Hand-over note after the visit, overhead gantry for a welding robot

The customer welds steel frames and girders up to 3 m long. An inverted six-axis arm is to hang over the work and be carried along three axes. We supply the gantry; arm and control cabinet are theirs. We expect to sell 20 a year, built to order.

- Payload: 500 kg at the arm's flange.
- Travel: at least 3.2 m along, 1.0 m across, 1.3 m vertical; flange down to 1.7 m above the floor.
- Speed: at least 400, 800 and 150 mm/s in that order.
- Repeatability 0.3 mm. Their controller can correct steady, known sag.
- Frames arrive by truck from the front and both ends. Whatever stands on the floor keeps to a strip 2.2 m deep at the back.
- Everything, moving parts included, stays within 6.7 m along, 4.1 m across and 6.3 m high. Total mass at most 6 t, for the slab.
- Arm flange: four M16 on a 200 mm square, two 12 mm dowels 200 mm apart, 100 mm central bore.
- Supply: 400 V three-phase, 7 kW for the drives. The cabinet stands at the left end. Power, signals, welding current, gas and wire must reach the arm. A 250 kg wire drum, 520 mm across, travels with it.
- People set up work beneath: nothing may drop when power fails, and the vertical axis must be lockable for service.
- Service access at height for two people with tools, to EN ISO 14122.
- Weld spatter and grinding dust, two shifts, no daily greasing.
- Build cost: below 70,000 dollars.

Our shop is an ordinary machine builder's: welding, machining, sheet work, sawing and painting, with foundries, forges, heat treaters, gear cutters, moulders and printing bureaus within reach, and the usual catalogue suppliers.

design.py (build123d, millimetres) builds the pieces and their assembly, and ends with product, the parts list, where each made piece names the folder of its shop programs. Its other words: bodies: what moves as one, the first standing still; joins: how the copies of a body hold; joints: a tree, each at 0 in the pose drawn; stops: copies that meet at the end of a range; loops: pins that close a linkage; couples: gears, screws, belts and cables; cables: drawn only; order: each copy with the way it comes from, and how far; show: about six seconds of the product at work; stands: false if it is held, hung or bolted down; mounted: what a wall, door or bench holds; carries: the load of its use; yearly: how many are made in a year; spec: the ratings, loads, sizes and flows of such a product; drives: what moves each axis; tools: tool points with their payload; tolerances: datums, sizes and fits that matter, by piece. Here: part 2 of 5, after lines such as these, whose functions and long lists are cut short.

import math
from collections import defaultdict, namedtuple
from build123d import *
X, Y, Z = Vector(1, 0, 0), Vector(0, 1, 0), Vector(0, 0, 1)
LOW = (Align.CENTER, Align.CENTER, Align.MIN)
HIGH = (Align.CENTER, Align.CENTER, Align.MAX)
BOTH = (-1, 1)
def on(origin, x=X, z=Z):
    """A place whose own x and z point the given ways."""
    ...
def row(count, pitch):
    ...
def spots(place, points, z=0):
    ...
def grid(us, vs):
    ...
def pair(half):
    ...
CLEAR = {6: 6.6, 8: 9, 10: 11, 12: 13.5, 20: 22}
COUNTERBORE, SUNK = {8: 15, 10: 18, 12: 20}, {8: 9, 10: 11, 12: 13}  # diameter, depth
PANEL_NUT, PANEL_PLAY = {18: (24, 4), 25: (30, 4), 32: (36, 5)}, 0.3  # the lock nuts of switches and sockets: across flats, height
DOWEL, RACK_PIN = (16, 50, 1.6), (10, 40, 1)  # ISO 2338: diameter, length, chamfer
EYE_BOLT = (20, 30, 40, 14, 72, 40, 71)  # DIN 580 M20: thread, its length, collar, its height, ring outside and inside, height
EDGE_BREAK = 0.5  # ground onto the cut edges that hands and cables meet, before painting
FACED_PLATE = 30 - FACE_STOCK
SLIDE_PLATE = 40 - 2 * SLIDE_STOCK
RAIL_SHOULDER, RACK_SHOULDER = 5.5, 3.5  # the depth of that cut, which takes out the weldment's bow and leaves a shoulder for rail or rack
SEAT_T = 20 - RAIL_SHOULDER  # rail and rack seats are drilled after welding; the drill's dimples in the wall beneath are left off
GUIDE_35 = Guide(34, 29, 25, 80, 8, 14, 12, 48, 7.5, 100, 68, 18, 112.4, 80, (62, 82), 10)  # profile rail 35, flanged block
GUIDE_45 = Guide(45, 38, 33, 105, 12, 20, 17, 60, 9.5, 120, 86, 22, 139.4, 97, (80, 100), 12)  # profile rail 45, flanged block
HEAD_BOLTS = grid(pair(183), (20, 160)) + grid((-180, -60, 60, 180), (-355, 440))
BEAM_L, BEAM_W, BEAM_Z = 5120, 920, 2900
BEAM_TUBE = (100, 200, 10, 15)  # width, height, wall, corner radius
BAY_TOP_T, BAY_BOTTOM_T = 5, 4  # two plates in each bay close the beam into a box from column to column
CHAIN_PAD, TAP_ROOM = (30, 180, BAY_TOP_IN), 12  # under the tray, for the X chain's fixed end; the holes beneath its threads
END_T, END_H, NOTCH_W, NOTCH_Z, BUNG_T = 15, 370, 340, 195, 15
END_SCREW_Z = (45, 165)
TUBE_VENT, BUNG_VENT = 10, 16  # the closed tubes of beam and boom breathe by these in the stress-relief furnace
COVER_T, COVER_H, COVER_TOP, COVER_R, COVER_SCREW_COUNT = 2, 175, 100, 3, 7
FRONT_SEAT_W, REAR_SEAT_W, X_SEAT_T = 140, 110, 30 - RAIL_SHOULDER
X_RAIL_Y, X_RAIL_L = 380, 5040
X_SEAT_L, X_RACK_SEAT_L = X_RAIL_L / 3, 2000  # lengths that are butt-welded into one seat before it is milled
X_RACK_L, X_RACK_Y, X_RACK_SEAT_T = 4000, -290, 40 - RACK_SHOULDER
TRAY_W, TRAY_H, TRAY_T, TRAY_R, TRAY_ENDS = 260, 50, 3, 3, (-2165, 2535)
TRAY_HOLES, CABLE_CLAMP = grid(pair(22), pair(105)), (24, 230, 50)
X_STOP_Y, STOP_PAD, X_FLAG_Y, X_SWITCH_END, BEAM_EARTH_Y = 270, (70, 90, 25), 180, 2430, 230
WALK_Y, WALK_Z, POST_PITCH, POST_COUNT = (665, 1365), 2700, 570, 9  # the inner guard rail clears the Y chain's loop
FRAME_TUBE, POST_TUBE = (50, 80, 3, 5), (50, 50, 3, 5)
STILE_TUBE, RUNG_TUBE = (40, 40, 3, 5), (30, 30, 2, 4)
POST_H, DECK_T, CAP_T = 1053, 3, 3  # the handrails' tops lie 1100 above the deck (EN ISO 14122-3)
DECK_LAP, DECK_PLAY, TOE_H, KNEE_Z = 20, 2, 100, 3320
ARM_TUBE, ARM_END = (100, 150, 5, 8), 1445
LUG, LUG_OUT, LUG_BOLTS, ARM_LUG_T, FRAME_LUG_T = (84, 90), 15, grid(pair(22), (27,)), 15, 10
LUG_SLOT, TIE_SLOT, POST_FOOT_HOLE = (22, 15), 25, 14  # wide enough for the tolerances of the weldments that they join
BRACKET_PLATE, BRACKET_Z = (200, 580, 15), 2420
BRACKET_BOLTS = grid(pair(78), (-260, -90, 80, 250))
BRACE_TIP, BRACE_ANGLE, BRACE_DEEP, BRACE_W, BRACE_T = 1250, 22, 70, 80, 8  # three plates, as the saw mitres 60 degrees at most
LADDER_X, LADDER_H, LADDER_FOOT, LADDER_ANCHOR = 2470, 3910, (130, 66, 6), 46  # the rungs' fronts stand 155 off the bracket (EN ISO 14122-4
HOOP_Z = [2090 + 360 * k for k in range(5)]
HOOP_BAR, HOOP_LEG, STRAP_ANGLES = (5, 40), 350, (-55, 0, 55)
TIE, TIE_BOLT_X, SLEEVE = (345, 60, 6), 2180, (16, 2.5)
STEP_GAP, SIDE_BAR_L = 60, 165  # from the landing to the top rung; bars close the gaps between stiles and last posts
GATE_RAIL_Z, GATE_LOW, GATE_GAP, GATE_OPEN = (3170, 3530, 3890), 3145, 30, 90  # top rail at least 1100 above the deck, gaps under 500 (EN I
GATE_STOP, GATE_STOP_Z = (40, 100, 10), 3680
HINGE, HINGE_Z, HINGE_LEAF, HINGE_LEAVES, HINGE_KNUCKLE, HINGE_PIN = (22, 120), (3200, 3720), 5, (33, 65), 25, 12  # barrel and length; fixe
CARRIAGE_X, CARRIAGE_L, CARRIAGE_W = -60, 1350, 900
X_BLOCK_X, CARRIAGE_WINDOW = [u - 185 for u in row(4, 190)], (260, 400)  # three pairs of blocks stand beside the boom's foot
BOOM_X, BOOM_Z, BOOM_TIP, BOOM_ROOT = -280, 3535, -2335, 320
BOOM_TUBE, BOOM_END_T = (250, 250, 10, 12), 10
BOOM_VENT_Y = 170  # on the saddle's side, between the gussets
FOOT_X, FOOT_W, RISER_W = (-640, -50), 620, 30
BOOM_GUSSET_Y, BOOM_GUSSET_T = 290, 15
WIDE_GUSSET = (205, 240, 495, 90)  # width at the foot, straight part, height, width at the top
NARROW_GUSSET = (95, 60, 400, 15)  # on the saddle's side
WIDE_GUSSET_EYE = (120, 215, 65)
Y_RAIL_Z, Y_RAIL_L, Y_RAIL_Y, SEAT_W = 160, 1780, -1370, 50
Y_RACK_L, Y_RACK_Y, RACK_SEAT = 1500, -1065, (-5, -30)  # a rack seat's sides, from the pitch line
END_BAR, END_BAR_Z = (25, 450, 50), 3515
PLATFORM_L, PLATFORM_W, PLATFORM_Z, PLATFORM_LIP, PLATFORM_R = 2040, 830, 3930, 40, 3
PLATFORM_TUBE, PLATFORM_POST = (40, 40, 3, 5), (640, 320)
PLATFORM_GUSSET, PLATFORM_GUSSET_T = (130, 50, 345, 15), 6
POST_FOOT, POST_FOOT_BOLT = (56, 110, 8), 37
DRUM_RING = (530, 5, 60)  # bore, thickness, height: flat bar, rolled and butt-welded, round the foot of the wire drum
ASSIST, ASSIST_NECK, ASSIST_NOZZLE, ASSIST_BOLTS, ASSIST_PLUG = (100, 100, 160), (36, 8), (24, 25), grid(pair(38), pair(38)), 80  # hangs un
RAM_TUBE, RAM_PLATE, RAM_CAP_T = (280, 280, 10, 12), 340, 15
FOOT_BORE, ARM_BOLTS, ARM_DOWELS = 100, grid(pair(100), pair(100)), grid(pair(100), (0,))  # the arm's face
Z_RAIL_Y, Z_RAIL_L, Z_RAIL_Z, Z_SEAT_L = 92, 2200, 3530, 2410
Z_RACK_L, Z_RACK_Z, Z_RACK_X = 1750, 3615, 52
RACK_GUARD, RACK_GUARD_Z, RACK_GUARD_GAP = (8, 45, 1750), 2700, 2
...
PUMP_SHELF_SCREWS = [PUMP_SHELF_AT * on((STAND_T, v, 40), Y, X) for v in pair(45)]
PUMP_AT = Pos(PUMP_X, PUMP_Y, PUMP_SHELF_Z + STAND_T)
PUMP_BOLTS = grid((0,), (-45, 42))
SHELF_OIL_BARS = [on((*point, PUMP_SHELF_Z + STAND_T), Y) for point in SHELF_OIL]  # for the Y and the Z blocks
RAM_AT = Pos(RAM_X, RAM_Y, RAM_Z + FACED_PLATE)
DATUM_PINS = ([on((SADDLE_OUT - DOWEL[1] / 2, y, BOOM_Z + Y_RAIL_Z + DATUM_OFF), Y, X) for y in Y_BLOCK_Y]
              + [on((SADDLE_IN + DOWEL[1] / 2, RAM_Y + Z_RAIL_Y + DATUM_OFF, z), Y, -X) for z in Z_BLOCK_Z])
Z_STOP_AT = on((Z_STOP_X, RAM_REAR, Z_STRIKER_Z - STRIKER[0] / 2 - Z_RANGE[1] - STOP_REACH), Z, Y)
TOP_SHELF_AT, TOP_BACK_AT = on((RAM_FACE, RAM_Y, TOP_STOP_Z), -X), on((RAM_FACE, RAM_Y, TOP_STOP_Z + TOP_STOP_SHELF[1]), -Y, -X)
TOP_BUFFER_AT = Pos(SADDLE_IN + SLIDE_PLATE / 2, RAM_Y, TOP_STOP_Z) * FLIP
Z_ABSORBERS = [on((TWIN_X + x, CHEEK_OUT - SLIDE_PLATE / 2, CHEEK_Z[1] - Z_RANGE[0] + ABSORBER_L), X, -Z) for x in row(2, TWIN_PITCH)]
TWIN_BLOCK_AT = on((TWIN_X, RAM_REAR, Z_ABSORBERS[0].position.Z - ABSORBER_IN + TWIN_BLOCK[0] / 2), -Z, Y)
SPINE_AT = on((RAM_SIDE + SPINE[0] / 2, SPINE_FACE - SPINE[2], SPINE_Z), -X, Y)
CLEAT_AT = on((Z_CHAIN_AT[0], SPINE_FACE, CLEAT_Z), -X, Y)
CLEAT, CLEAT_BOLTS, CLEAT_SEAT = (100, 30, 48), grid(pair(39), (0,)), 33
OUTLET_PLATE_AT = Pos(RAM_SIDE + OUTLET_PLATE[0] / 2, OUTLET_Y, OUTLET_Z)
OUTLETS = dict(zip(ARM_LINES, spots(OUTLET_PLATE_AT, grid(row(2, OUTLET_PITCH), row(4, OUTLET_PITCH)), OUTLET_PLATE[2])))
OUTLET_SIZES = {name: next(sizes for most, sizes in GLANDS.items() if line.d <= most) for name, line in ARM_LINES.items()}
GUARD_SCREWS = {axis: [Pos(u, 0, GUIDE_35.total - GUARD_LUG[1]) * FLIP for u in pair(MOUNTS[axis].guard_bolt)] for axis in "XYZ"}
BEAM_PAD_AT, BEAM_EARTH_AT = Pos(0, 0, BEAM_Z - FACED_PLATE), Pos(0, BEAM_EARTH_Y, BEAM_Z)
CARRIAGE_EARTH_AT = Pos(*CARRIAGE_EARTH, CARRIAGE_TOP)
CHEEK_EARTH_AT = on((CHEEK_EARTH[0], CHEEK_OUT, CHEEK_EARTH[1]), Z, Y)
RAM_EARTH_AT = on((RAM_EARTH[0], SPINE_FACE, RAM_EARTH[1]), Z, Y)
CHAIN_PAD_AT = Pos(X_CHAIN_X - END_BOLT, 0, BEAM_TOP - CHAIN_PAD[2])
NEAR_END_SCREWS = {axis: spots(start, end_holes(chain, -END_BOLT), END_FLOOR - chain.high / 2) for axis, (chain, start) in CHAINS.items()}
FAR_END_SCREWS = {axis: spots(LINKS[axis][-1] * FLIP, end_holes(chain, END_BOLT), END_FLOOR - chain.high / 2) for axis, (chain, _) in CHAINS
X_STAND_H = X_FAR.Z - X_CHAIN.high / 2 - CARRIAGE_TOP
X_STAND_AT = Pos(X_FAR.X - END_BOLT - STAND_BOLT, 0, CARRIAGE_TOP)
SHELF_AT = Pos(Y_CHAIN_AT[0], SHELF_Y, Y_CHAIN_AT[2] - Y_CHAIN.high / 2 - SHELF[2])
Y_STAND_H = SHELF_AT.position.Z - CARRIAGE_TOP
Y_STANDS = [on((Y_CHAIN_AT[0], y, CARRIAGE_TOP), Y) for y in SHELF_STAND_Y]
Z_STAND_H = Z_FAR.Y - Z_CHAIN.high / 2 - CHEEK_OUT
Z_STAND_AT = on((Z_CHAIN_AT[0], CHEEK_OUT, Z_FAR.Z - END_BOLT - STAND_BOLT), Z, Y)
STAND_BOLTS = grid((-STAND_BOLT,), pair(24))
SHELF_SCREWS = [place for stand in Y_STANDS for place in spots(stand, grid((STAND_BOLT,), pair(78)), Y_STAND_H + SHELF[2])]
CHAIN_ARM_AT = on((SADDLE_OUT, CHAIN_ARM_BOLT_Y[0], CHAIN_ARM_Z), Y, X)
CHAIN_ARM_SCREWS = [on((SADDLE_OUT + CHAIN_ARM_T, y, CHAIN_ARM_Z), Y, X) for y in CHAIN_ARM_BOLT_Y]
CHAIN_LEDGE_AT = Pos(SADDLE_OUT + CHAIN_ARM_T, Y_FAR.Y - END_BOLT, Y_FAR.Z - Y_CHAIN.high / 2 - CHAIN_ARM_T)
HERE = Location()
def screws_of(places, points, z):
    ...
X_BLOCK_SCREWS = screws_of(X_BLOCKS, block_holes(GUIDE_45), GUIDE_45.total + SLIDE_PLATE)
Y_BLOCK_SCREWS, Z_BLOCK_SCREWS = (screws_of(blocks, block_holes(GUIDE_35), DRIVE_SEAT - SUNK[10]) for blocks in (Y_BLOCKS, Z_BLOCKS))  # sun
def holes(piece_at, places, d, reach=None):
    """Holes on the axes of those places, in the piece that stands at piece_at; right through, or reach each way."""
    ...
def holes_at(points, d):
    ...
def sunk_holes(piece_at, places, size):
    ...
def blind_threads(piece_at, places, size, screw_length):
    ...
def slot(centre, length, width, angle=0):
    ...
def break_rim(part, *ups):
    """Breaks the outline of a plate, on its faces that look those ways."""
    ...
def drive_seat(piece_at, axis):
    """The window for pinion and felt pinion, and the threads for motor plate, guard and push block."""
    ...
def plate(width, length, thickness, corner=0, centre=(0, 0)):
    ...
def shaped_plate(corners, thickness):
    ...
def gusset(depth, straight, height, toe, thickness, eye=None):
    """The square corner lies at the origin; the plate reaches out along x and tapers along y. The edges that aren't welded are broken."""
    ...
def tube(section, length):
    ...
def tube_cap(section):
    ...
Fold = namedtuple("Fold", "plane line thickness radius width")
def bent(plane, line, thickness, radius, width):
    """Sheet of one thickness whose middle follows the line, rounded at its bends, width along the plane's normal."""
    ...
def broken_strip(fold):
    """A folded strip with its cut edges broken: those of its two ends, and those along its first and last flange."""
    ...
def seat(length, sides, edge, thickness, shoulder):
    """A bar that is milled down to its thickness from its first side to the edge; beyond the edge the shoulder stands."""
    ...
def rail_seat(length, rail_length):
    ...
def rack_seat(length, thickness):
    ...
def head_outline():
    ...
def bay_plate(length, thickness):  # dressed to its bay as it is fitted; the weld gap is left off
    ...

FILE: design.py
def make_outer_bottom_plate():
    return bay_plate(OUTER_BAY_L, BAY_BOTTOM_T)


def make_inner_bottom_plate():
    return bay_plate(INNER_BAY_L, BAY_BOTTOM_T)


def make_chain_pad():
    with BuildPart() as part:
        add(plate(*CHAIN_PAD))
        holes(CHAIN_PAD_AT, NEAR_END_SCREWS["X"], 6)
    return part.part


def make_beam_pad():
    with BuildPart() as part:
        add(head_outline())
        holes_at(HEAD_BOLTS, 20)
        holes(BEAM_PAD_AT, spots(BEAM_EARTH_AT, TERMINAL_BOLTS), 6)
    return part.part


def make_tube_bung():  # stands on the tube's floor, and is welded in its gap and dressed flush
    (width, height, wall, radius), play = BEAM_TUBE, 1.5
    with BuildPart() as part:
        with BuildSketch():
            with Locations((0, (height - play) / 2)):
                RectangleRounded(width - 2 * wall - play, height - 2 * wall - play, radius - wall + 1)
        extrude(amount=BUNG_T)
        holes_at(grid((0,), END_SCREW_Z), 10)
        holes_at([(0, sum(END_SCREW_Z) / 2)], BUNG_VENT)  # the end plate covers it
    return part.part


def make_end_plate():
    half = BEAM_W / 2 + COVER_T
    with BuildPart() as part:
        with BuildSketch():
            Rectangle(2 * half, END_H, align=(Align.CENTER, Align.MIN))
            with Locations((0, END_H)):
                RectangleRounded(NOTCH_W, 2 * (END_H - NOTCH_Z), 10, mode=Mode.SUBTRACT)
        extrude(amount=END_T)
        break_rim(part, Z, -Z)
        holes_at(END_BOLTS, CLEAR[10])
    return part.part


def x_seat(width, place, shoulder):
    """Only the front rail lies on a shoulder. The rear one is set parallel to it, with a dial gauge on the front blocks, as its screws are tightened."""
    outside, middle = X_RAIL_Y - BEAM_W / 2, place.position
    with BuildPart() as part:
        if shoulder:
            add(seat(X_SEAT_L, (outside, outside + width), GUIDE_45.width / 2, X_SEAT_T, RAIL_SHOULDER))
        else:
            add(plate(X_SEAT_L, width, X_SEAT_T, centre=(0, outside + width / 2)))
        holes_at(rail_holes(GUIDE_45, X_SEAT_L), GUIDE_45.screw)
        blind_threads(place, [screw for screw in COVER_SCREWS if screw.position.Y < 0 and abs(screw.position.X - middle.X) < X_SEAT_L / 2], 6, 12)
    return part.part


def make_front_seat():
    return x_seat(FRONT_SEAT_W, FRONT_SEATS[0], shoulder=True)


def make_front_middle_seat():
    return x_seat(FRONT_SEAT_W, FRONT_SEATS[1], shoulder=True)


def make_rear_seat():
    return x_seat(REAR_SEAT_W, FRONT_SEATS[0], shoulder=False)


def make_rear_middle_seat():
    return x_seat(REAR_SEAT_W, FRONT_SEATS[1], shoulder=False)


def make_x_rack_seat():
    return rack_seat(X_RACK_SEAT_L, X_RACK_SEAT_T)


def cover_fold():
    mid = COVER_T / 2
    return Fold(Plane.YZ, [(mid, 0), (mid, COVER_H - mid), (COVER_TOP, COVER_H - mid)], COVER_T, COVER_R, COVER_L)


def make_beam_cover():
    with BuildPart() as part:
        add(broken_strip(cover_fold()))
        holes(HERE, COVER_HOLES, CLEAR[6], 2 * COVER_T)
    return part.part


def tray_fold(end):
    side, floor = (TRAY_W - TRAY_T) / 2, TRAY_T / 2
    return Fold(Plane.YZ.offset(end / 2), [(-side, TRAY_H), (-side, floor), (side, floor), (side, TRAY_H)], TRAY_T, TRAY_R, abs(end) - 2)


def tray(end, screws):
    with BuildPart() as part:
        add(broken_strip(tray_fold(end)))
        holes(TRAY_AT, [screw for screw in screws if screw.position.X * end > 0], CLEAR[6])
    return part.part


def make_cable_tray():
    return tray(TRAY_ENDS[0], TRAY_SCREWS)


def make_chain_tray():
    return tray(TRAY_ENDS[1], TRAY_SCREWS + NEAR_END_SCREWS["X"])


# ---------------------------------------------------------------- walkway and ladder
def make_bracket_plate():
    with BuildPart() as part:
        add(plate(*BRACKET_PLATE, 10))
        break_rim(part, Z)
        holes_at(BRACKET_BOLTS, CLEAR[12])
        holes_at([(0, ARM_TOP - ARM_TUBE[1] / 2 - BRACKET_Z)], 20)  # vents the arm
    return part.part


def make_bracket_arm():
    return tube(ARM_TUBE, ARM_END - ARM_ROOT)


def make_arm_cap():
    return tube_cap(ARM_TUBE)


def make_brace_cheek():
    back = (BRACE_DROP - BRACE_DEEP) / math.tan(math.radians(BRACE_ANGLE))
    with BuildPart() as part:
        add(shaped_plate([(0, -BRACE_DROP), (BRACE_RUN, -BRACE_T), (BRACE_RUN, 0), (back, 0), (0, BRACE_DEEP - BRACE_DROP)], BRACE_T))
        chamfer(part.edges().sort_by_distance((back / 2, (BRACE_DEEP - BRACE_DROP) / 2, BRACE_T / 2))[:2], EDGE_BREAK)  # the edge that isn't welded
    return part.part


def make_brace_flange():
    length = BRACE_RUN / math.cos(math.radians(BRACE_ANGLE))
    return plate(BRACE_W, length, BRACE_T, centre=(0, length / 2))


def make_arm_lug():
    with BuildPart() as part:
        add(plate(*LUG, ARM_LUG_T, 5))
        holes_at(LUG_BOLTS, 12)
    return part.part


def make_frame_lug():
    with BuildPart() as part:
        add(plate(*LUG, FRAME_LUG_T, 5))
        for centre in LUG_BOLTS:
            slot(centre, *LUG_SLOT)
    return part.part


def make_walkway_girder():
    with BuildPart() as part:
        add(tube(FRAME_TUBE, WALK_L))
        holes(HERE, [on((0, TIE_Z - WALK_Z - FRAME_TUBE[1] / 2, WALK_L / 2 + TIE_BOLT_X), Y, X)], SLEEVE[0])
    return part.part


def make_girder_sleeve():  # keeps the ladder's bolts from crushing girder and handrail
    with BuildPart() as part:
        Cylinder(SLEEVE[0] / 2, FRAME_TUBE[0], align=HIGH)
        Hole(SLEEVE[0] / 2 - SLEEVE[1])
    return part.part


def make_walkway_bearer():
    return tube(FRAME_TUBE, WALK_GAP)


def make_walkway_stringer():
    return tube(POST_TUBE, POST_PITCH - POST_TUBE[0])


def make_walkway_deck():  # laps onto girders and end bearer, is notched round the posts, and is painted with grit against slipping
    notch, posts = POST_TUBE[0] + 2 * DECK_PLAY, POST_X[POST_COUNT // 2:]
    with BuildPart() as part:
        with BuildSketch():
            with Locations((DECK_PLAY / 2, 0)):
                Rectangle(posts[-1] - POST_TUBE[0] / 2 + DECK_LAP - DECK_PLAY / 2, WALK_GAP + 2 * DECK_LAP, align=(Align.MIN, Align.CENTER))
            with Locations(*grid(posts, pair(WALK_Y[1] - WALK_MID)), (posts[-1], 0)):
                Rectangle(notch, notch, mode=Mode.SUBTRACT)
        extrude(amount=DECK_T)
        break_rim(part, Z)
    return part.part

def toe_plate(length):
    with BuildPart() as part:
        add(plate(length, TOE_H, DECK_T))
        chamfer(part.edges().filter_by(Axis.X).group_by(Axis.Y)[-1], EDGE_BREAK)  # the upper edge
    return part.part


def make_toe_plate():
    return toe_plate(POST_X[-1] - DECK_PLAY)


def make_end_toe_plate():  # between the long ones
    return toe_plate(WALK_GAP - 2 * DECK_T)


def make_knee_rail():
    return tube(RUNG_TUBE, POST_PITCH - POST_TUBE[0])


def make_rail_post():
    return tube(POST_TUBE, POST_H)


def make_end_knee_rail():
    return tube(RUNG_TUBE, (WALK_GAP - POST_TUBE[0]) / 2)


def make_handrail():
    with BuildPart() as part:
        add(tube(POST_TUBE, WALK_L))
        holes(HERE, [on((0, 0, WALK_L / 2 + TIE_BOLT_X), Y, X)], SLEEVE[0])
    return part.part


def make_inner_handrail():
    return tube(POST_TUBE, WALK_L - POST_TUBE[0])


def make_end_rail():
    return tube(POST_TUBE, WALK_GAP + POST_TUBE[0])


def make_rail_cap():
    return tube_cap(POST_TUBE)


def make_girder_cap():
    return tube_cap(FRAME_TUBE)


def make_ladder_stile():
    return tube(STILE_TUBE, LADDER_H - LADDER_FOOT[2])


def make_ladder_landing():  # lies between the ties, level with the walkway's frame, and is painted with grit
    return tube(FRAME_TUBE, RUNG_L + 2 * STILE_TUBE[0])


def make_side_bar():
    return plate(*HOOP_BAR, SIDE_BAR_L)


def make_gate_upright():
    return tube(STILE_TUBE, LADDER_H - GATE_LOW)


def make_gate_rail():
    return tube(RUNG_TUBE, GATE_RAIL_L)


def make_gate_stop():  # on the ladder's side, so that the gate opens only onto the walkway
    return plate(*GATE_STOP)


def make_stile_cap():
    return tube_cap(STILE_TUBE)


def make_ladder_rung():
    return tube(RUNG_TUBE, RUNG_L)


def make_ladder_foot():
    with BuildPart() as part:
        add(plate(*LADDER_FOOT, 5))
        holes_at(grid(row(3, LADDER_ANCHOR), (0,)), CLEAR[10])  # a drain between two floor anchors
    return part.part


def make_ladder_tie():
    with BuildPart() as part:
        add(plate(*TIE, 5, (TIE[0] / 2 - 35, 0)))
        break_rim(part, Z, -Z)
        slot((0, 0), TIE_SLOT, CLEAR[10], 90)
    return part.part


def make_cage_hoop():
    with BuildPart() as part:
        with BuildSketch():
            with BuildLine():
                Line((0, -HOOP_R), (HOOP_LEG, -HOOP_R))
                ThreePointArc((HOOP_LEG, -HOOP_R), (HOOP_LEG + HOOP_R, 0), (HOOP_LEG, HOOP_R))
                Line((HOOP_LEG, HOOP_R), (0, HOOP_R))
            trace(line_width=HOOP_BAR[0])
        extrude(amount=HOOP_BAR[1] / 2, both=True)
    return part.part


def make_cage_strap():
    return plate(*HOOP_BAR, HOOP_Z[-1] - HOOP_Z[0] + HOOP_BAR[1])


# ---------------------------------------------------------------- carriage, boom and platform
def make_carriage_plate():
    with BuildPart() as part:
        with BuildSketch() as sketch:
            Rectangle(CARRIAGE_L, CARRIAGE_W)
            chamfer(sketch.vertices(), 5)
            with Locations((BOOM_X - CARRIAGE_X, 0)):
                RectangleRounded(*CARRIAGE_WINDOW, 40, mode=Mode.SUBTRACT)
        extrude(amount=SLIDE_PLATE)
        break_rim(part, Z, -Z)
        drive_seat(CARRIAGE_AT, "X")
        holes(CARRIAGE_AT, X_BLOCK_SCREWS, CLEAR[GUIDE_45.thread])
        holes(CARRIAGE_AT, FOOT_SCREWS, 20)
        holes(CARRIAGE_AT, FOOT_PINS, DOWEL[0])
        holes(CARRIAGE_AT, screws_of(X_STRIKERS, STRIKER_BOLTS, 0), 12)
        holes(CARRIAGE_AT, screws_of(POST_FEET, POST_FOOT_BOLTS, 0), 10)
        holes(CARRIAGE_AT, screws_of([X_STAND_AT, *Y_STANDS], STAND_BOLTS, 0), 8)
        holes(CARRIAGE_AT, spots(CARRIAGE_BOX_AT, BOX_BOLTS) + spots(CARRIAGE_EARTH_AT, TERMINAL_BOLTS) + screws_of(X_OIL_BARS, OIL_BOLTS, 0), 6)
        holes(CARRIAGE_AT, X_OIL_HOLES, X_OIL_HOLE[1])
        holes(CARRIAGE_AT, X_SWITCHES, 18)
    return part.part


def make_boom_foot():
    with BuildPart() as part:
        add(plate(FOOT_X[1] - FOOT_X[0], FOOT_W, FACED_PLATE, 5))
        holes(FOOT_AT, FOOT_SCREWS, CLEAR[20])
        holes(FOOT_AT, FOOT_PINS, DOWEL[0])
    return part.part


def make_boom_riser():
    return plate(BOOM_BOTTOM - FOOT_TOP, FOOT_W - 20, RISER_W)


def boom_tube(at):
    with BuildPart() as part:
        add(tube(BOOM_TUBE, BOOM_L))
        holes(at, [on((BOOM_FACE, BOOM_VENT_Y, at.position.Z), Y, X)], TUBE_VENT, 2 * BOOM_TUBE[2])
    return part.part


def make_lower_boom_tube():
    return boom_tube(BOOM_TUBES[0])


def make_upper_boom_tube():
    return boom_tube(BOOM_TUBES[1])


def make_boom_end():
    with BuildPart() as part:
        with BuildSketch():
            RectangleRounded(BOOM_TUBE[0], 2 * BOOM_TUBE[1], BOOM_TUBE[3])
        extrude(amount=BOOM_END_T)
        break_rim(part, Z)
    return part.part


def make_wide_boom_gusset():
    return gusset(*WIDE_GUSSET, BOOM_GUSSET_T, eye=WIDE_GUSSET_EYE)


def make_narrow_boom_gusset():
    return gusset(*NARROW_GUSSET, BOOM_GUSSET_T)


def make_y_rail_seat():
    return rail_seat(Y_RAIL_L, Y_RAIL_L)


def make_y_rack_seat():
    return rack_seat(Y_RACK_L, SEAT_T)


def make_boom_end_bar():
    return plate(*END_BAR)


def deck_folds():
    mid, relief = DECK_T / 2, 2 * (PLATFORM_R + 2 * DECK_T)
    lips = lambda side: [(mid - side, -PLATFORM_LIP), (mid - side, -mid), (side - mid, -mid), (side - mid, -PLATFORM_LIP)]
    return [Fold(Plane.XZ, lips(PLATFORM_L / 2), DECK_T, PLATFORM_R, PLATFORM_W - relief),
            Fold(Plane.YZ, lips(PLATFORM_W / 2), DECK_T, PLATFORM_R, PLATFORM_L - relief)]


def make_platform_deck():
    with BuildPart() as part:
        for fold in deck_folds():
            add(broken_strip(fold))
        holes(Pos(CARRIAGE_X, 0, PLATFORM_Z), [ASSIST_AT], ASSIST_NECK[0] + 4)
        holes(Pos(CARRIAGE_X, 0, PLATFORM_Z), spots(ASSIST_AT, ASSIST_BOLTS), CLEAR[6])
    return part.part


def make_drum_ring():
    bore, thickness, height = DRUM_RING
    with BuildPart() as part:
        Cylinder(bore / 2 + thickness, height, align=LOW)
        holes_at([(0, 0)], bore)
        chamfer(part.faces().sort_by(Axis.Z)[-1].edges(), EDGE_BREAK)
    return part.part


def make_platform_girder():
    return tube(PLATFORM_TUBE, PLATFORM_FRAME_L)


def make_platform_bearer():
    return tube(PLATFORM_TUBE, 2 * PLATFORM_POST[1] - PLATFORM_TUBE[0])


def make_platform_post():
    return tube(PLATFORM_TUBE, PLATFORM_FRAME_Z - PLATFORM_POST_Z)


def make_platform_gusset():
    return gusset(*PLATFORM_GUSSET, PLATFORM_GUSSET_T)


def make_post_foot():
    with BuildPart() as part:
        add(plate(*POST_FOOT, 4))
        holes_at([*POST_FOOT_BOLTS, (0, 0)], POST_FOOT_HOLE)
    return part.part


def stand_fold(height, width):
    """A Z of sheet: the foot points to -x, the top to +x."""
    mid = STAND_T / 2
    return Fold(Plane.XZ, [(-STAND_LEG, mid), (0, mid), (0, height - mid), (STAND_LEG, height - mid)], STAND_T, STAND_R, width)


def stand(height, width):
    with BuildPart() as part:
        add(bent(*stand_fold(height, width)))
        holes_at(STAND_BOLTS, CLEAR[8])
    return part.part


def make_x_chain_stand():
    with BuildPart() as part:
        add(stand(X_STAND_H, X_CHAIN.wide))
        holes(X_STAND_AT, FAR_END_SCREWS["X"], 6)
    return part.part


def make_shelf_stand():
    with BuildPart() as part:
        add(stand(Y_STAND_H, SHELF[0]))
        holes(Y_STANDS[0], SHELF_SCREWS[:2], 6)
    return part.part


def make_chain_shelf():
    with BuildPart() as part:
        add(plate(*SHELF, 5))
        break_rim(part, Z, -Z)
        holes(SHELF_AT, SHELF_SCREWS, CLEAR[6])
        holes(SHELF_AT, NEAR_END_SCREWS["Y"], 6)
    return part.part


# ---------------------------------------------------------------- saddle and ram
def make_saddle_plate():
    with BuildPart() as part:
        add(plate(SADDLE_Y[1] - SADDLE_Y[0], SADDLE_Z[1] - SADDLE_Z[0], SLIDE_PLATE, 5))
        break_rim(part, Z, -Z)
        drive_seat(SADDLE_AT, "Y")
        sunk_holes(SADDLE_AT, Y_BLOCK_SCREWS + Z_BLOCK_SCREWS, GUIDE_35.thread)
        sunk_holes(SADDLE_AT, CHEEK_SCREWS, 12)
        holes(SADDLE_AT, CHEEK_PINS + DATUM_PINS, DOWEL[0])
        holes(SADDLE_AT, spots(Y_STRIKER_AT, STRIKER_BOLTS), 12)
        holes(SADDLE_AT, CHAIN_ARM_SCREWS + PUMP_SHELF_SCREWS, 8)
        holes(SADDLE_AT, spots(SADDLE_BOX_AT, BOX_BOLTS), 6)
        holes(SADDLE_AT, Y_SWITCHES, 18)
        holes(SADDLE_AT, [on((SADDLE_IN, *OIL_HOLE[:2]), Y, X)], OIL_HOLE[2])
    return part.part


def make_drive_cheek():  # stands on the saddle with a milled edge
    with BuildPart() as part:
        add(plate(CHEEK_Z[1] - CHEEK_Z[0], CHEEK_L, SLIDE_PLATE, centre=(0, CHEEK_L / 2)))
        break_rim(part, Z, -Z)
        drive_seat(CHEEK_AT, "Z")
        blind_threads(CHEEK_AT, CHEEK_SCREWS, 12, 35)
        holes(CHEEK_AT, CHEEK_PINS, DOWEL[0], DOWEL[1] / 2 + 5)
        holes(CHEEK_AT, [LOCK_AT], LOCK_SPIGOT)
        holes(CHEEK_AT, spots(LOCK_AT, LOCK_BOLTS), 10)
        holes(CHEEK_AT, spots(Z_STRIKER_AT, STRIKER_BOLTS), 12)
        holes(CHEEK_AT, spots(Z_STAND_AT, STAND_BOLTS), 8)
        holes(CHEEK_AT, spots(CHEEK_EARTH_AT, TERMINAL_BOLTS), 6)
        holes(CHEEK_AT, Z_SWITCHES, 18)
        holes_at(CHEEK_CLAMPS, CHEEK_CLAMP_D)
    return part.part


def make_z_chain_stand():
    with BuildPart() as part:
        add(stand(Z_STAND_H, Z_CHAIN.wide))
        holes(Z_STAND_AT, FAR_END_SCREWS["Z"], 6)
    return part.part


def make_chain_arm():
    reach = CHAIN_LEDGE_AT.position.Y + END_L / 2 + 10 - CHAIN_ARM_BOLT_Y[0]
    rise, half = CHAIN_LEDGE_AT.position.Z + CHAIN_ARM_T / 2 - CHAIN_ARM_Z, 30
    middle = [(-25, 0), (110, 0), (reach - 100, rise), (reach, rise)]
    with BuildPart() as part:
        add(shaped_plate([(u, v - half) for u, v in middle] + [(u, v + half) for u, v in middle[::-1]], CHAIN_ARM_T))
        break_rim(part, Z, -Z)
        holes(CHAIN_ARM_AT, CHAIN_ARM_SCREWS, CLEAR[8])
    return part.part


def make_chain_ledge():
    length = Y_CHAIN_AT[0] + Y_CHAIN.wide / 2 - CHAIN_LEDGE_AT.position.X
    with BuildPart() as part:
        add(plate(length, END_L - 20, CHAIN_ARM_T, centre=(length / 2, 0)))
        holes(CHAIN_LEDGE_AT, FAR_END_SCREWS["Y"], 6)
    return part.part


def pump_shelf_fold():
    (reach, height, width), mid = PUMP_SHELF, STAND_T / 2
    return Fold(Plane.XZ, [(mid, height), (mid, mid), (reach, mid)], STAND_T, STAND_R, width)


def make_pump_shelf():
    with BuildPart() as part:
        add(bent(*pump_shelf_fold()))
        holes(PUMP_SHELF_AT, PUMP_SHELF_SCREWS, CLEAR[8], 2 * STAND_T)
        holes(PUMP_SHELF_AT, spots(PUMP_AT, PUMP_BOLTS) + screws_of(SHELF_OIL_BARS, OIL_BOLTS, 0), 6)
    return part.part


def make_ram_tube():
    with BuildPart() as part:
        add(tube(RAM_TUBE, RAM_TUBE_L))
        holes(RAM_AT, spots(Z_STOP_AT, STOP_BOLTS) + spots(TOP_BACK_AT, TOP_STOP_BOLTS), 10, 2 * RAM_TUBE[2])
        holes(RAM_AT, [on((LOCK_X, RAM_REAR, LOCK_Z + z), Z, Y) for z in LOCK_HOLES], LOCK_PIN + 1, 2 * RAM_TUBE[2])
        holes(RAM_AT, screws_of(Y_BLOCKS[::2], block_holes(GUIDE_35), 0), KEY_HOLE_D)  # the front Y blocks' screws and their key pass here
    return part.part


def make_ram_cap():
    with BuildPart() as part:
        add(plate(RAM_PLATE, RAM_PLATE, RAM_CAP_T, 8))
        break_rim(part, Z, -Z)
        holes_at([(0, 0)], EYE_BOLT[0])
    return part.part


def make_ram_foot():
    with BuildPart() as part:
        add(plate(RAM_PLATE, RAM_PLATE, FACED_PLATE, 8))
        break_rim(part, Z, -Z)
        holes_at([(0, 0)], FOOT_BORE)
        holes_at(ARM_BOLTS, 16)
        holes_at(ARM_DOWELS, 12)
    return part.part


def make_z_rail_seat():
    return rail_seat(Z_SEAT_L, Z_RAIL_L)


def make_z_rack_seat():
    return rack_seat(Z_RACK_L, SEAT_T)


def make_rack_guard():  # keeps spatter off the rack, and stands clear of it
    return plate(*RACK_GUARD)


def make_ram_spine():
    with BuildPart() as part:
        add(plate(*SPINE, 5))
        break_rim(part, Z, -Z)
        holes(SPINE_AT, NEAR_END_SCREWS["Z"] + spots(CLEAT_AT, CLEAT_BOLTS) + spots(RAM_EARTH_AT, TERMINAL_BOLTS), 6)
    return part.part


def make_outlet_plate():
    with BuildPart() as part:
        add(plate(*OUTLET_PLATE, 5))
        for name, place in OUTLETS.items():
            holes(OUTLET_PLATE_AT, [place], OUTLET_SIZES[name][0] + PANEL_PLAY)
    return part.part


def make_twin_absorber_block():
    with BuildPart() as part:
        Box(*TWIN_BLOCK, align=LOW)
        chamfer(part.edges(), EDGE_BREAK)
        holes(TWIN_BLOCK_AT, Z_ABSORBERS, ABSORBER[0])
    return part.part


def make_top_stop_shelf():
    length, thickness = TOP_STOP_SHELF
    with BuildPart() as part:
        add(plate(length, TOP_STOP_W, thickness, centre=(length / 2, 0)))
        holes(TOP_SHELF_AT, [TOP_BUFFER_AT], 10)
    return part.part


def make_top_stop_back():
    with BuildPart() as part:
        add(plate(TOP_STOP_W, *TOP_STOP_BACK, centre=(0, TOP_STOP_BACK[0] / 2)))
        holes_at(TOP_STOP_BOLTS, CLEAR[10])
    return part.part


def make_top_stop_rib():
    (height, thickness), toe = TOP_STOP_BACK, 10
    cope = (RAM_FACE - thickness - TOP_BUFFER_AT.position.X, 0, TOP_STOP_COPE)
    return gusset(TOP_STOP_SHELF[0] - thickness - toe, toe, height - toe, toe, thickness, cope)


# ---------------------------------------------------------------- made pieces that all three axes share
def motor_plate(reducer, mount):
    with BuildPart() as part:
        add(plate(*mount.plate, centre=(mount.plate_x, 0)))
        holes_at([(0, 0)], reducer.spigot + mount.play)  # for the reducer's spigot: bored H7 on size 100, milled with play on size 140
        chamfer(part.faces().sort_by(Axis.Z)[-1].edges().filter_by(GeomType.CIRCLE), 0.5)
        holes_at([(FELT_OFFSET, 0)], 10)
        sunk_holes(HERE, spots(FLIP, reducer_bolts(reducer), -SUNK[reducer.screw]), reducer.screw)
        for centre in mount.bolts:
            slot(centre, CLEAR[10] + 2 * MESH_PLAY, CLEAR[10], 90)
    return part.part


def make_motor_plate():
    return motor_plate(REDUCER_100, MOUNT_100)


def make_lift_motor_plate():
    return motor_plate(REDUCER_140, MOUNT_140)

def guard(axis, bottom, floor=False):
    """A wall round pinion and felt pinion, cut back where the rack passes, with two lugs under the slide's plate."""
    top, inside = GUIDE_35.total, MOUNTS[axis].guard
    with BuildPart() as part:
        with BuildSketch(Plane.XY.offset(bottom)):
            SlotOverall(*(size + 2 * GUARD_WALL for size in inside))
        extrude(amount=top - bottom)
        with BuildSketch(Plane.XY.offset(top)):
            SlotCenterToCenter(2 * MOUNTS[axis].guard_bolt, GUARD_LUG[0])
        extrude(amount=-GUARD_LUG[1])
        with BuildSketch(Plane.XY.offset(top)):
            SlotOverall(*inside)
        extrude(amount=bottom + GUARD_WALL * floor - top, mode=Mode.SUBTRACT)
        with Locations((0, MODULE + GUARD_GAP - PINION_R, RACK + GUARD_GAP)):
            Box(2 * inside[0], inside[1], 2 * top, align=(Align.CENTER, Align.MAX, Align.MAX), mode=Mode.SUBTRACT)
        holes(HERE, GUARD_SCREWS[axis], LIMITER[0] + 0.4)
    return part.part


def make_pinion_guard():  # the boom's face closes it
    return guard("Y", GUARD_Z)


def make_lift_pinion_guard():  # the ram's face closes it
    return guard("Z", GUARD_Z)


def make_pinion_pan():  # the beam's top plates lie too low to close it, so this one has a floor
    return guard("X", PAN_Z, floor=True)


PUSH_SCREW = on((0, 0, PUSH_BLOCK[2] / 2), X, Y)


def make_push_block():  # its screw pushes the motor plate toward the rack
    with BuildPart() as part:
        Box(*PUSH_BLOCK, align=LOW)
        holes_at(grid(pair(PUSH_BOLT), (0,)), CLEAR[8])
        holes(HERE, [PUSH_SCREW], 8)
    return part.part


def make_pinion_washer():  # its boss stands in the pinion's bore, clear of the shaft's end
    with BuildPart() as part:
        Cylinder(WASHER_D / 2, WASHER_T, align=LOW)
        Cylinder(WASHER_BOSS[0] / 2, WASHER_BOSS[1], align=HIGH)
        chamfer(part.faces().sort_by(Axis.Z)[0].edges(), 0.5)
        holes_at([(0, 0)], CLEAR[SHAFT_THREAD[0]])
    return part.part


def make_stop_block():
    with BuildPart() as part:
        Box(*STOP, align=LOW)
        sunk_holes(HERE, spots(HERE, STOP_BOLTS, STOP[2] - SUNK[10]), 10)
        blind_threads(HERE, [on((STOP[0] / 2, 0, BUFFER_Z), Y, X)], 10, BUFFER[2])
    return part.part


def make_striker():
    with BuildPart() as part:
        Box(*STRIKER, align=LOW)
        sunk_holes(HERE, spots(HERE, STRIKER_BOLTS, STRIKER[2] - SUNK[12]), 12)
    return part.part


def make_stop_pad():
    return plate(*STOP_PAD)


def make_absorber_block():
    with BuildPart() as part:
        Box(*ABSORBER_BLOCK, align=LOW)
        holes(HERE, [ABSORBER_AT], ABSORBER[0])
    return part.part


def make_beam_flag():
    return plate(*BEAM_FLAG)


def make_boom_flag():
    return plate(*BOOM_FLAG)


def make_ram_flag():
    return plate(*RAM_FLAG)


# ---------------------------------------------------------------- bought: guides, racks and drives
def rail_bar(guide, length, play):
    w, n, h = guide.width / 2 + play, guide.waist / 2 + play, guide.high
    with BuildPart() as part:
        with BuildSketch(Plane.YZ):
            with BuildLine():
                Polyline((0, -play), (w, -play), (w, h * 0.45), (n, h * 0.58), (n, h * 0.68), (w, h * 0.8),
                         (w, h * 0.95 + play), (w - h * 0.05, h + play), (0, h + play), close=True)
            make_face()
            mirror(about=Plane.YZ)
        extrude(amount=length / 2, both=True)
    return part.part


def make_rail(guide, length):
    with BuildPart() as part:
        add(rail_bar(guide, length, 0))
        chamfer(part.faces().filter_by(Plane.YZ).edges(), 0.5)  # leads the blocks' seals on
        with Locations(*spots(HERE, rail_holes(guide, length), guide.high)):
            CounterBoreHole(CLEAR[guide.screw] / 2, guide.head / 2, guide.sink)
    return part.part


def make_guide_block(guide):
    with BuildPart() as part:
        with Locations((0, 0, guide.total)):
            Box(guide.steel, guide.body_w, guide.total - guide.gap, align=HIGH)
            Box(guide.steel, guide.flange_w, guide.flange_t, align=HIGH)
        with Locations((0, 0, guide.gap)):  # end caps with seals and scrapers
            Box(guide.length, guide.body_w - 2, guide.total - guide.gap - 2, align=LOW)
        with Locations(on((guide.length / 2, 0, guide.total - 10), Y, X)):  # oil fitting
            Cylinder(4, 10, align=LOW)
        add(rail_bar(guide, guide.length, 0.15), mode=Mode.SUBTRACT)
        holes_at(block_holes(guide), guide.thread)
    return part.part


def make_rack(length):
    tip, root, back = MODULE, -1.25 * MODULE, RACK_BACK
    flank = lambda y: TOOTH_PITCH / 4 + y * math.tan(PRESSURE)
    gaps = [k * TOOTH_PITCH for k in range(-length // (2 * TOOTH_PITCH) - 3, length // (2 * TOOTH_PITCH) + 2)]
    teeth = [point for x in gaps for point in ((x - flank(tip), tip), (x - flank(root), root), (x + flank(root), root), (x + flank(tip), tip))]
    with BuildPart() as part:
        with BuildSketch():
            Polygon((teeth[-1][0], back), *teeth[::-1], (teeth[0][0], back), align=None)
        extrude(amount=RACK / math.cos(HELIX), dir=(math.sin(HELIX), 0, math.cos(HELIX)))
        Box(length, 4 * RACK, 4 * RACK, mode=Mode.INTERSECT)
        with Locations(*spots(HERE, rack_holes(length), RACK)):
            CounterBoreHole(CLEAR[8] / 2, 7, RACK_SINK)
        holes_at(rack_pins(length), RACK_PIN[0])
    return part.part


def helical_wheel():
    base, root, tip = PINION_R * math.cos(PRESSURE), PINION_R - 1.25 * MODULE, PINION_R + MODULE
    involute = lambda r: math.tan(math.acos(base / r)) - math.acos(base / r)
    half = lambda r: (TOOTH_PITCH / 2 - BACKLASH) / 2 / PINION_R + involute(PINION_R) - involute(r)
    polar = lambda r, a: (r * math.cos(a), r * math.sin(a))
    radii, step = [base, (base + PINION_R) / 2, PINION_R, (PINION_R + tip) / 2, tip], 2 * math.pi / TEETH
    with BuildSketch() as section:
        with BuildLine():
            for a in (k * step for k in range(TEETH)):
                Polyline(polar(base, a - step + half(base)), polar(root, a - step + half(base)), polar(root, a - half(base)), polar(base, a - half(base)))
                Spline([polar(r, a - half(r)) for r in radii])
                Line(polar(tip, a - half(tip)), polar(tip, a + half(tip)))
                Spline([polar(r, a + half(r)) for r in radii])
        make_face()
    return Solid.extrude_linear_with_rotation(section.sketch.face(), (0, 0, 0), (0, 0, RACK), math.degrees(RACK * math.tan(HELIX) / PINION_R))


def pinion_blank(length):
    with BuildPart() as part:
        add(helical_wheel())
        with Locations((0, 0, RACK)):
            Cylinder(PINION_HUB / 2, length - RACK, align=LOW)
    return part.part


def make_pinion():
    with BuildPart() as part:
        add(pinion_blank(REDUCER_100.pinion_l))
        holes_at([(0, 0)], SHAFT_D)
        Box(SHAFT_D / 2 + KEY_DEEP[1], KEY[1], 2 * REDUCER_100.pinion_l, align=(Align.MIN, Align.CENTER, Align.CENTER), mode=Mode.SUBTRACT)
    return part.part


def splined(start, end):
    teeth, root, tip = SPLINE
    tooth = [(root, -0.36), (tip, -0.16), (tip, 0.16), (root, 0.36)]  # diameter, share of the pitch
    with BuildPart() as part:
        with BuildSketch(Plane.XY.offset(start)):
            Polygon(*(Vector(d / 2, 0).rotate(Axis.Z, 360 * (k + share) / teeth) for k in range(teeth) for d, share in tooth), align=None)
        extrude(amount=end - start)
    return part.part


def make_lift_pinion():
    with BuildPart() as part:
        add(pinion_blank(REDUCER_140.pinion_l))
        add(splined(-1, REDUCER_140.pinion_l + 1), mode=Mode.SUBTRACT)
    return part.part


def make_felt_pinion():
    with BuildPart() as part:
        add(helical_wheel())
        holes_at([(0, 0)], FELT_AXLE_D + 0.2)
    return part.part


def turned(steps):
    """Cylinders on one axis, each (diameter, from, to)."""
    with BuildPart() as part:
        for d, start, end in steps:
            with Locations((0, 0, start)):
                Cylinder(d / 2, end - start, align=LOW)
    return part.part


def make_felt_axle():  # hollow: the oil comes in at its threaded end
    with BuildPart() as part:
        add(turned([(22, -4.2, -0.2), (FELT_AXLE_D, -0.2, RACK + 0.2), (22, RACK + 0.2, DRIVE_SEAT), (10, DRIVE_SEAT, FELT_AXLE_TOP)]))
        add(turned([(2.5, RACK / 2, FELT_AXLE_TOP)]), mode=Mode.SUBTRACT)
    return part.part


def make_key():
    with BuildPart() as part:
        with BuildSketch():
            SlotOverall(*KEY[:2])
        extrude(amount=KEY[2])
        chamfer(part.faces().filter_by(Plane.XY).edges(), 0.5)
    return part.part


KEY_AT = on((SHAFT_D / 2 - KEY_DEEP[0], 0, KEY_Z), Z, X)
ADAPTER_L, CARRIER_Z, SUN_D, COLLAR = 45, (15, 45), 16, (58, 30, 8)  # collar: diameter, and its ends below the motor's face
COLLAR_SCREW = {axis: on((19, 6, reducer.length - 19), X, Y) for axis, reducer in REDUCERS.items()}


def make_reducer_housing(axis):
    size, length = REDUCERS[axis], REDUCERS[axis].length
    with BuildPart() as part:
        add(plate(size.flange, size.flange, size.flange_t, 4))
        add(turned([(size.spigot - 0.02, -size.neck, 0), (size.body, 0, length - ADAPTER_L)]))
        chamfer(part.faces().sort_by(Axis.Z)[0].edges(), 1)
        with Locations((0, 0, length - ADAPTER_L)):
            add(plate(SERVO, SERVO, ADAPTER_L, 6))
        add(turned([(size.journal + 0.1, -size.neck, length), (size.carrier + 4, CARRIER_Z[0] - 0.2, 70), (COLLAR[0] + 4, length - COLLAR[1] - 1, length),
                    (SERVO_SPIGOT, length - 6, length)]), mode=Mode.SUBTRACT)
        with Locations(COLLAR_SCREW[axis]):  # lets the key reach the collar's screw
            Cylinder(6, SERVO, align=LOW, mode=Mode.SUBTRACT)
        holes(HERE, spots(HERE, reducer_bolts(size)), CLEAR[size.screw], size.flange_t)
        holes(HERE, spots(HERE, SERVO_BOLTS, length), 8, 22)
    return part.part


def make_reducer_output(axis):  # shaft and planet carrier, in the drive's own coordinates
    size, (low, high) = REDUCERS[axis], (REDUCER_Z[axis] + z for z in CARRIER_Z)
    with BuildPart() as part:
        add(turned([(size.journal, size.pinion_l, low), (size.carrier, low, high)]))
        if size is REDUCER_140:
            add(splined(SHAFT_END, size.pinion_l))
        else:
            add(turned([(SHAFT_D, SHAFT_END, size.pinion_l)]))
            chamfer(part.faces().sort_by(Axis.Z)[0].edges(), 1)
            with BuildSketch(Plane(KEY_AT)):
                SlotOverall(*KEY[:2])
            extrude(amount=KEY[2], mode=Mode.SUBTRACT)
        add(turned([(SHAFT_THREAD[0], 0, SHAFT_END + SHAFT_THREAD[1]), (SUN_D + 0.4, low + 10, high)]), mode=Mode.SUBTRACT)
    return part.part


def make_reducer_input(axis):  # sun shaft, and the slit collar that grips the motor's shaft
    size, length = REDUCERS[axis], REDUCERS[axis].length
    with BuildPart() as part:
        add(turned([(SUN_D, 28, 72), (size.journal, 72, length - COLLAR[1]), (COLLAR[0], length - COLLAR[1], length - COLLAR[2])]))
        add(turned([(SERVO_SHAFT[0], length - SERVO_SHAFT[1] - 2, length)]), mode=Mode.SUBTRACT)
        with Locations((0, 0, length)):
            Box(COLLAR[0], 2, SERVO_SHAFT[1], align=(Align.MIN, Align.CENTER, Align.MAX), mode=Mode.SUBTRACT)
        with Locations(COLLAR_SCREW[axis]):
            add(turned([(6, -COLLAR[0], 0), (CLEAR[6], -6, 0), (11, 0, COLLAR[0])]), mode=Mode.SUBTRACT)
    return part.part


def power_plug_z(servo):
    return servo[0] - 35


def encoder_plug_z(servo):
    return servo[0] + ENCODER[1] / 2


def make_servo_case(servo):
    length = servo[0]
    with BuildPart() as part:
        add(plate(SERVO, SERVO, SERVO_FLANGE_T, 6))
        add(plate(SERVO, SERVO, length, 38))
        add(turned([(SERVO_SPIGOT - 0.02, -5, 0)]))
        with Locations(on((0, SERVO / 2, power_plug_z(servo)), X, Y)):  # keyed M23 socket with its plug
            Box(40, 40, 12, align=LOW)
            Cylinder(13, PLUG_OUT - SERVO / 2, align=LOW)
        add(turned([(STATOR_D, SERVO_FLANGE_T, length - SERVO_FLANGE_T), (SERVO_SHAFT[0] + 0.1, -5, length)]), mode=Mode.SUBTRACT)
        holes(HERE, spots(HERE, SERVO_BOLTS), CLEAR[8], SERVO_FLANGE_T)
    return part.part


def make_servo_stator(servo):
    with BuildPart() as part:
        add(turned([(STATOR_D, 30, 30 + servo[1]), (STATOR_D - 10, 17, 43 + servo[1])]))  # stack and end windings
        holes_at([(0, 0)], ROTOR_D + 1.5)
    return part.part


def make_servo_rotor(servo):
    return turned([(SERVO_SHAFT[0], -SERVO_SHAFT[1], servo[0] + 10), (30, SERVO_FLANGE_T + 0.2, 30), (ROTOR_D, 30, 30 + servo[1])])


def make_servo_brake(servo):
    with BuildPart() as part:
        Cylinder(STATOR_D / 2, servo[2], align=HIGH)
        holes_at([(0, 0)], SERVO_SHAFT[0] + 0.2)
    return part.part


def make_encoder():
    with BuildPart() as part:
        Cylinder(ENCODER[0] / 2, ENCODER[1], align=LOW)
        fillet(part.faces().sort_by(Axis.Z)[-1].edges(), 6)
        with Locations(on((0, 0, ENCODER[1] / 2), X, Y)):  # keyed M17 socket with its plug
            Cylinder(9, PLUG_OUT, align=LOW)
        add(turned([(SERVO_SHAFT[0] + 1, 0, 12)]), mode=Mode.SUBTRACT)
    return part.part


# ---------------------------------------------------------------- bought: drag chains
def link_cheeks(chain, pin_x, back, outer):
    """Both cheeks at one hinge, drawn back from the pin: outer ones have the bores, inner ones the pins."""
    y = chain.wide / 2 - (CHEEK_T / 2 if outer else 1.5 * CHEEK_T + LINK_PLAY)
    with BuildPart() as part:
        for side in BOTH:
            with BuildSketch(Plane.XZ.offset(side * y)):
                with Locations((pin_x, 0)):
                    Circle(chain.high / 2)
                    with Locations((back / 2, 0)):
                        Rectangle(abs(back), chain.high)
                    if outer:
                        Circle((PIN_D + LINK_PLAY) / 2, mode=Mode.SUBTRACT)
            extrude(amount=CHEEK_T / 2, both=True)
            if not outer:
                with Locations(on((pin_x, side * y, 0), X, side * Y)):
                    Cylinder(PIN_D / 2, 1.5 * CHEEK_T, align=LOW)
    return part.part


def link_walls(chain, x, length):
    wall = 2 * CHEEK_T + LINK_PLAY
    with Locations(*((x, side * (chain.wide - wall) / 2, 0) for side in BOTH)):
        Box(length, wall, chain.high)


def make_chain_link(chain):
    middle, solid = chain.pitch / 2, chain.pitch - chain.high - 4
    with BuildPart() as part:
        link_walls(chain, middle, solid)
        with Locations(*((middle, 0, side * (chain.high - CHEEK_T) / 2) for side in BOTH)):  # cross bars
            Box(solid, chain.wide, CHEEK_T)
        with Locations((middle, 0, 0)):
            Box(solid / 2, chain.wide, DIVIDER_T)
        add(link_cheeks(chain, 0, middle, outer=True))
        add(link_cheeks(chain, chain.pitch, -middle, outer=False))
    return part.part


def make_chain_end(chain, far):
    """The near end has the pins and is screwed down outside the loop; the far end has the bores and is screwed down inside it."""
    way, length = (1 if far else -1), END_L - chain.high / 2 - 6
    middle = way * (END_L - length / 2)
    with BuildPart() as part:
        link_walls(chain, middle, length)
        with Locations((middle, 0, way * (chain.high - END_FLOOR) / 2)):
            Box(length, chain.wide, END_FLOOR)
        add(link_cheeks(chain, 0, middle, outer=far))
        holes_at(end_holes(chain, way * END_BOLT), CLEAR[6])
    return part.part


# ---------------------------------------------------------------- bought: buffers, electrics, lubricator, fasteners
def make_buffer():
    with BuildPart() as part:
        add(turned([(10, -BUFFER[2], 0), (BUFFER[0], 0, BUFFER[1])]))
        fillet(part.faces().sort_by(Axis.Z)[-1].edges(), 4)
    return part.part


def make_absorber_body():
    top = ABSORBER[1] + ABSORBER_NOSE[1]
    with BuildPart() as part:
        add(turned([(ABSORBER[0], 0, ABSORBER[1]), (ABSORBER_NOSE[0], ABSORBER[1], top)]))
        chamfer(part.faces().sort_by(Axis.Z)[0].edges(), 1)
        add(turned([(ABSORBER_ROD[0], top - 2 * ABSORBER_ROD[1], top)]), mode=Mode.SUBTRACT)
    return part.part


def make_absorber_rod():
    top = ABSORBER[1] + ABSORBER_NOSE[1] + ABSORBER_ROD[1]
    with BuildPart() as part:
        add(turned([(ABSORBER_ROD[0], ABSORBER[1] - ABSORBER_NOSE[1], top), (ABSORBER_BUTTON[0], top, top + ABSORBER_BUTTON[1])]))
        chamfer(part.faces().sort_by(Axis.Z)[-1].edges(), 1)
    return part.part


def make_lock_ring():
    with BuildPart() as part:
        Cylinder(LOCK_RING[0] / 2, LOCK_RING[1], align=LOW)
        with PolarLocations(LOCK_RING[0] / 2, 4, 45):  # for a hook spanner
            Box(4, 5, LOCK_RING[1], align=LOW, mode=Mode.SUBTRACT)
        holes_at([(0, 0)], 36)
    return part.part


LOCK_TIP, LOCK_COLLAR = LOCK_GAP - SLIDE_GAP - SLIDE_PLATE, (26, 45, 55)  # collar: diameter, from, to


def lock_plug_at(z):
    return on((0, 0, z), Y, X)


def make_ram_lock_body():  # its motor, spindle and two switches lie in the case
    with BuildPart() as part:
        add(turned([(LOCK_SPIGOT - 0.2, LOCK_TIP, 0)]))
        chamfer(part.faces().sort_by(Axis.Z)[0].edges(), 1)
        add(plate(*LOCK_FLANGE, 3))
        add(plate(*LOCK_CASE, 4))
        with Locations(*map(lock_plug_at, LOCK_PLUGS)):  # M12 sockets with their plugs, keyed apart: motor, switches
            Cylinder(7.5, LOCK_PLUG_OUT, align=LOW)
        add(turned([(LOCK_PIN + 0.1, LOCK_TIP, LOCK_COLLAR[1]), (LOCK_COLLAR[0] + 0.2, LOCK_COLLAR[1] - LOCK_STROKE, LOCK_COLLAR[2])]), mode=Mode.SUBTRACT)
        holes_at(LOCK_BOLTS, CLEAR[10])
    return part.part


def make_ram_lock_pin():
    with BuildPart() as part:
        add(turned([(LOCK_PIN, LOCK_TIP, LOCK_COLLAR[1]), LOCK_COLLAR]))
        chamfer(part.faces().sort_by(Axis.Z)[0].edges(), 2)
    return part.part


def hinge_leaf(length, low, high):
    with Locations((HINGE[0] / 2, length / 2, low)):
        Box(HINGE_LEAF, abs(length), high - low, align=(Align.MAX, Align.CENTER, Align.MIN))


def make_hinge_post_leaf():  # the closing spring lies inside the barrel
    (barrel, length), middle = HINGE, (HINGE_KNUCKLE, HINGE[1] - HINGE_KNUCKLE)
    with BuildPart() as part:
        Cylinder(barrel / 2, length, align=LOW)
        hinge_leaf(HINGE_LEAVES[0], 0, length)
        add(turned([(barrel + 1, *middle)]), mode=Mode.SUBTRACT)
        add(turned([(HINGE_PIN, *middle)]))
    return part.part


def make_hinge_gate_leaf():
    low, high = HINGE_KNUCKLE, HINGE[1] - HINGE_KNUCKLE - 0.3
    with BuildPart() as part:
        add(turned([(HINGE[0], low, high)]))
        hinge_leaf(-HINGE_LEAVES[1], low, high)
        holes_at([(0, 0)], HINGE_PIN + 0.2)
    return part.part


def make_eye_bolt():
    d, length, collar, collar_h, outside, inside, height = EYE_BOLT
    with BuildPart() as part:
        add(shank(d, length))
        Cylinder(collar / 2, collar_h / 2, align=LOW)
        with Locations((0, 0, collar_h / 2)):
            Cone(collar / 2 - 1, (outside - inside) / 8, collar_h / 2, align=LOW)
        with Locations(on((0, 0, height - outside / 2), X, Y)):
            Torus((outside + inside) / 4, (outside - inside) / 4)
    return part.part


def make_limit_switch():
    return turned([(18, 0, SWITCH_L - 6), (14, SWITCH_L - 6, SWITCH_L)])


def make_distributor_box():
    with BuildPart() as part:
        add(plate(*BOX, 4))
        with Locations(*grid(PORTS, (0,))):  # keyed M12 sockets with their plugs
            Cylinder(7.5, PORT_H, align=LOW)
        with Locations((MASTER_PORT, 0)):  # keyed M23 master socket with the trunk's plug
            Cylinder(13, PORT_H, align=LOW)
        holes_at(BOX_BOLTS, CLEAR[6])
    return part.part


SOCKET_L, SOCKET_OUT, MOUTH_DEEP, SOCKET_KEY = 16, 28, 18, (2.4, 1.6)
OUTLET_OUT, OUTLET_BODY_H, GLAND_H, GLAND_IN = 40, 30, 22, 10


def socket_mouth(line, place):
    """The mouth for that line's plug, with the main key and the line's own."""
    mouth = SOCKET_KINDS[line.socket].mouth
    with Locations(place):
        Cylinder(mouth / 2, MOUTH_DEEP, align=HIGH, mode=Mode.SUBTRACT)
    if line.key:
        with Locations(*(place * Rot(0, 0, angle) * Pos(mouth / 2, 0, -1) for angle in (0, line.key))):
            Box(*SOCKET_KEY, MOUTH_DEEP, align=HIGH)


def make_panel_socket(line):
    size, barrel, _ = SOCKET_KINDS[line.socket]
    with BuildPart() as part:
        add(turned([(size, -SOCKET_L, 0), (barrel, 0, SOCKET_OUT)]))
        with BuildSketch():
            RegularPolygon(PANEL_NUT[size][0] / 2, 6, major_radius=False)
        extrude(amount=5)
        socket_mouth(line, Pos(0, 0, SOCKET_OUT))
    return part.part


def make_outlet(name):
    """Stands on the outlet plate, with its own gland above and its mouth below."""
    line, (size, body, gland) = ARM_LINES[name], OUTLET_SIZES[name]
    top = OUTLET_BODY_H + GLAND_H
    with BuildPart() as part:
        add(turned([(size, -SOCKET_L, 0), (SOCKET_KINDS[line.socket].barrel, -OUTLET_OUT, 0)]))
        add(hexagon(body, OUTLET_BODY_H))
        with Locations((0, 0, OUTLET_BODY_H)):
            add(hexagon(gland, GLAND_H))
        add(turned([(line.d, top - GLAND_IN, top)]), mode=Mode.SUBTRACT)
        socket_mouth(line, Pos(0, 0, -OUTLET_OUT) * FLIP)
    return part.part


ASSIST_PLUG_AT = on((0, 0, -ASSIST[2] / 2), X, Y)


def make_assist_feeder():  # its plastic case and neck keep the live wire, and the coupling, off the deck
    with BuildPart() as part:
        Box(*ASSIST, align=HIGH)
        fillet(part.edges().filter_by(Axis.Z), 6)
        add(turned([(ASSIST_NECK[0], 0, ASSIST_NECK[1]), (ASSIST_NOZZLE[0], -ASSIST[2] - ASSIST_NOZZLE[1], -ASSIST[2])]))
        with Locations(ASSIST_PLUG_AT):  # keyed M12 socket with its plug
            Cylinder(7.5, ASSIST_PLUG, align=LOW)
        add(turned([(25, ASSIST_NECK[1] - SOCKET_L - 3, ASSIST_NECK[1])]), mode=Mode.SUBTRACT)
        holes(HERE, spots(HERE, ASSIST_BOLTS), 6, 12)
    return part.part


BUTTON_THREAD_L, BUTTON_RING, BUTTON_DEEP = 13, (29, 6), 47  # 22 mm push button, for a panel of 5 at most


def make_stop_button():
    with BuildPart() as part:
        add(turned([(40, 20, 39)]))
        fillet(part.faces().sort_by(Axis.Z)[-1].edges(), 8)
        add(turned([(22, -BUTTON_THREAD_L, 0), (29.5, 0, 11), (18, 11, 20)]))
    return part.part


def make_stop_button_ring():
    with BuildPart() as part:
        Cylinder(BUTTON_RING[0] / 2, BUTTON_RING[1], align=LOW)
        holes_at([(0, 0)], 22)
    return part.part


def make_stop_button_contacts():
    return plate(38, 20, BUTTON_DEEP - BUTTON_THREAD_L)


def make_earth_terminal():  # takes a wire from each end and two from above
    with BuildPart() as part:
        Box(*TERMINAL_FOOT, align=LOW)
        Box(*TERMINAL, align=LOW)
        holes(HERE, [on((0, 0, TERMINAL_SIDE), Y, X)], 6)
        holes(HERE, spots(HERE, grid(pair(TERMINAL_PORT), (0,)), TERMINAL[2]), 5.5, TERMINAL[2] - TERMINAL_SIDE)
        holes_at(TERMINAL_BOLTS, CLEAR[6])
    return part.part


def make_cable_clamp():  # carries the cables that hang in the column
    with BuildPart() as part:
        Box(*CABLE_CLAMP, align=LOW)
        for line in (*LINES.values(), EARTH):
            holes(HERE, [on((0, -line.lane, X_CHAIN.high / 2 - line.tier * TIER), Y, X)], line.d)
        holes_at([(0, y) for _, y in TRAY_HOLES[:2]], CLEAR[6])
    return part.part
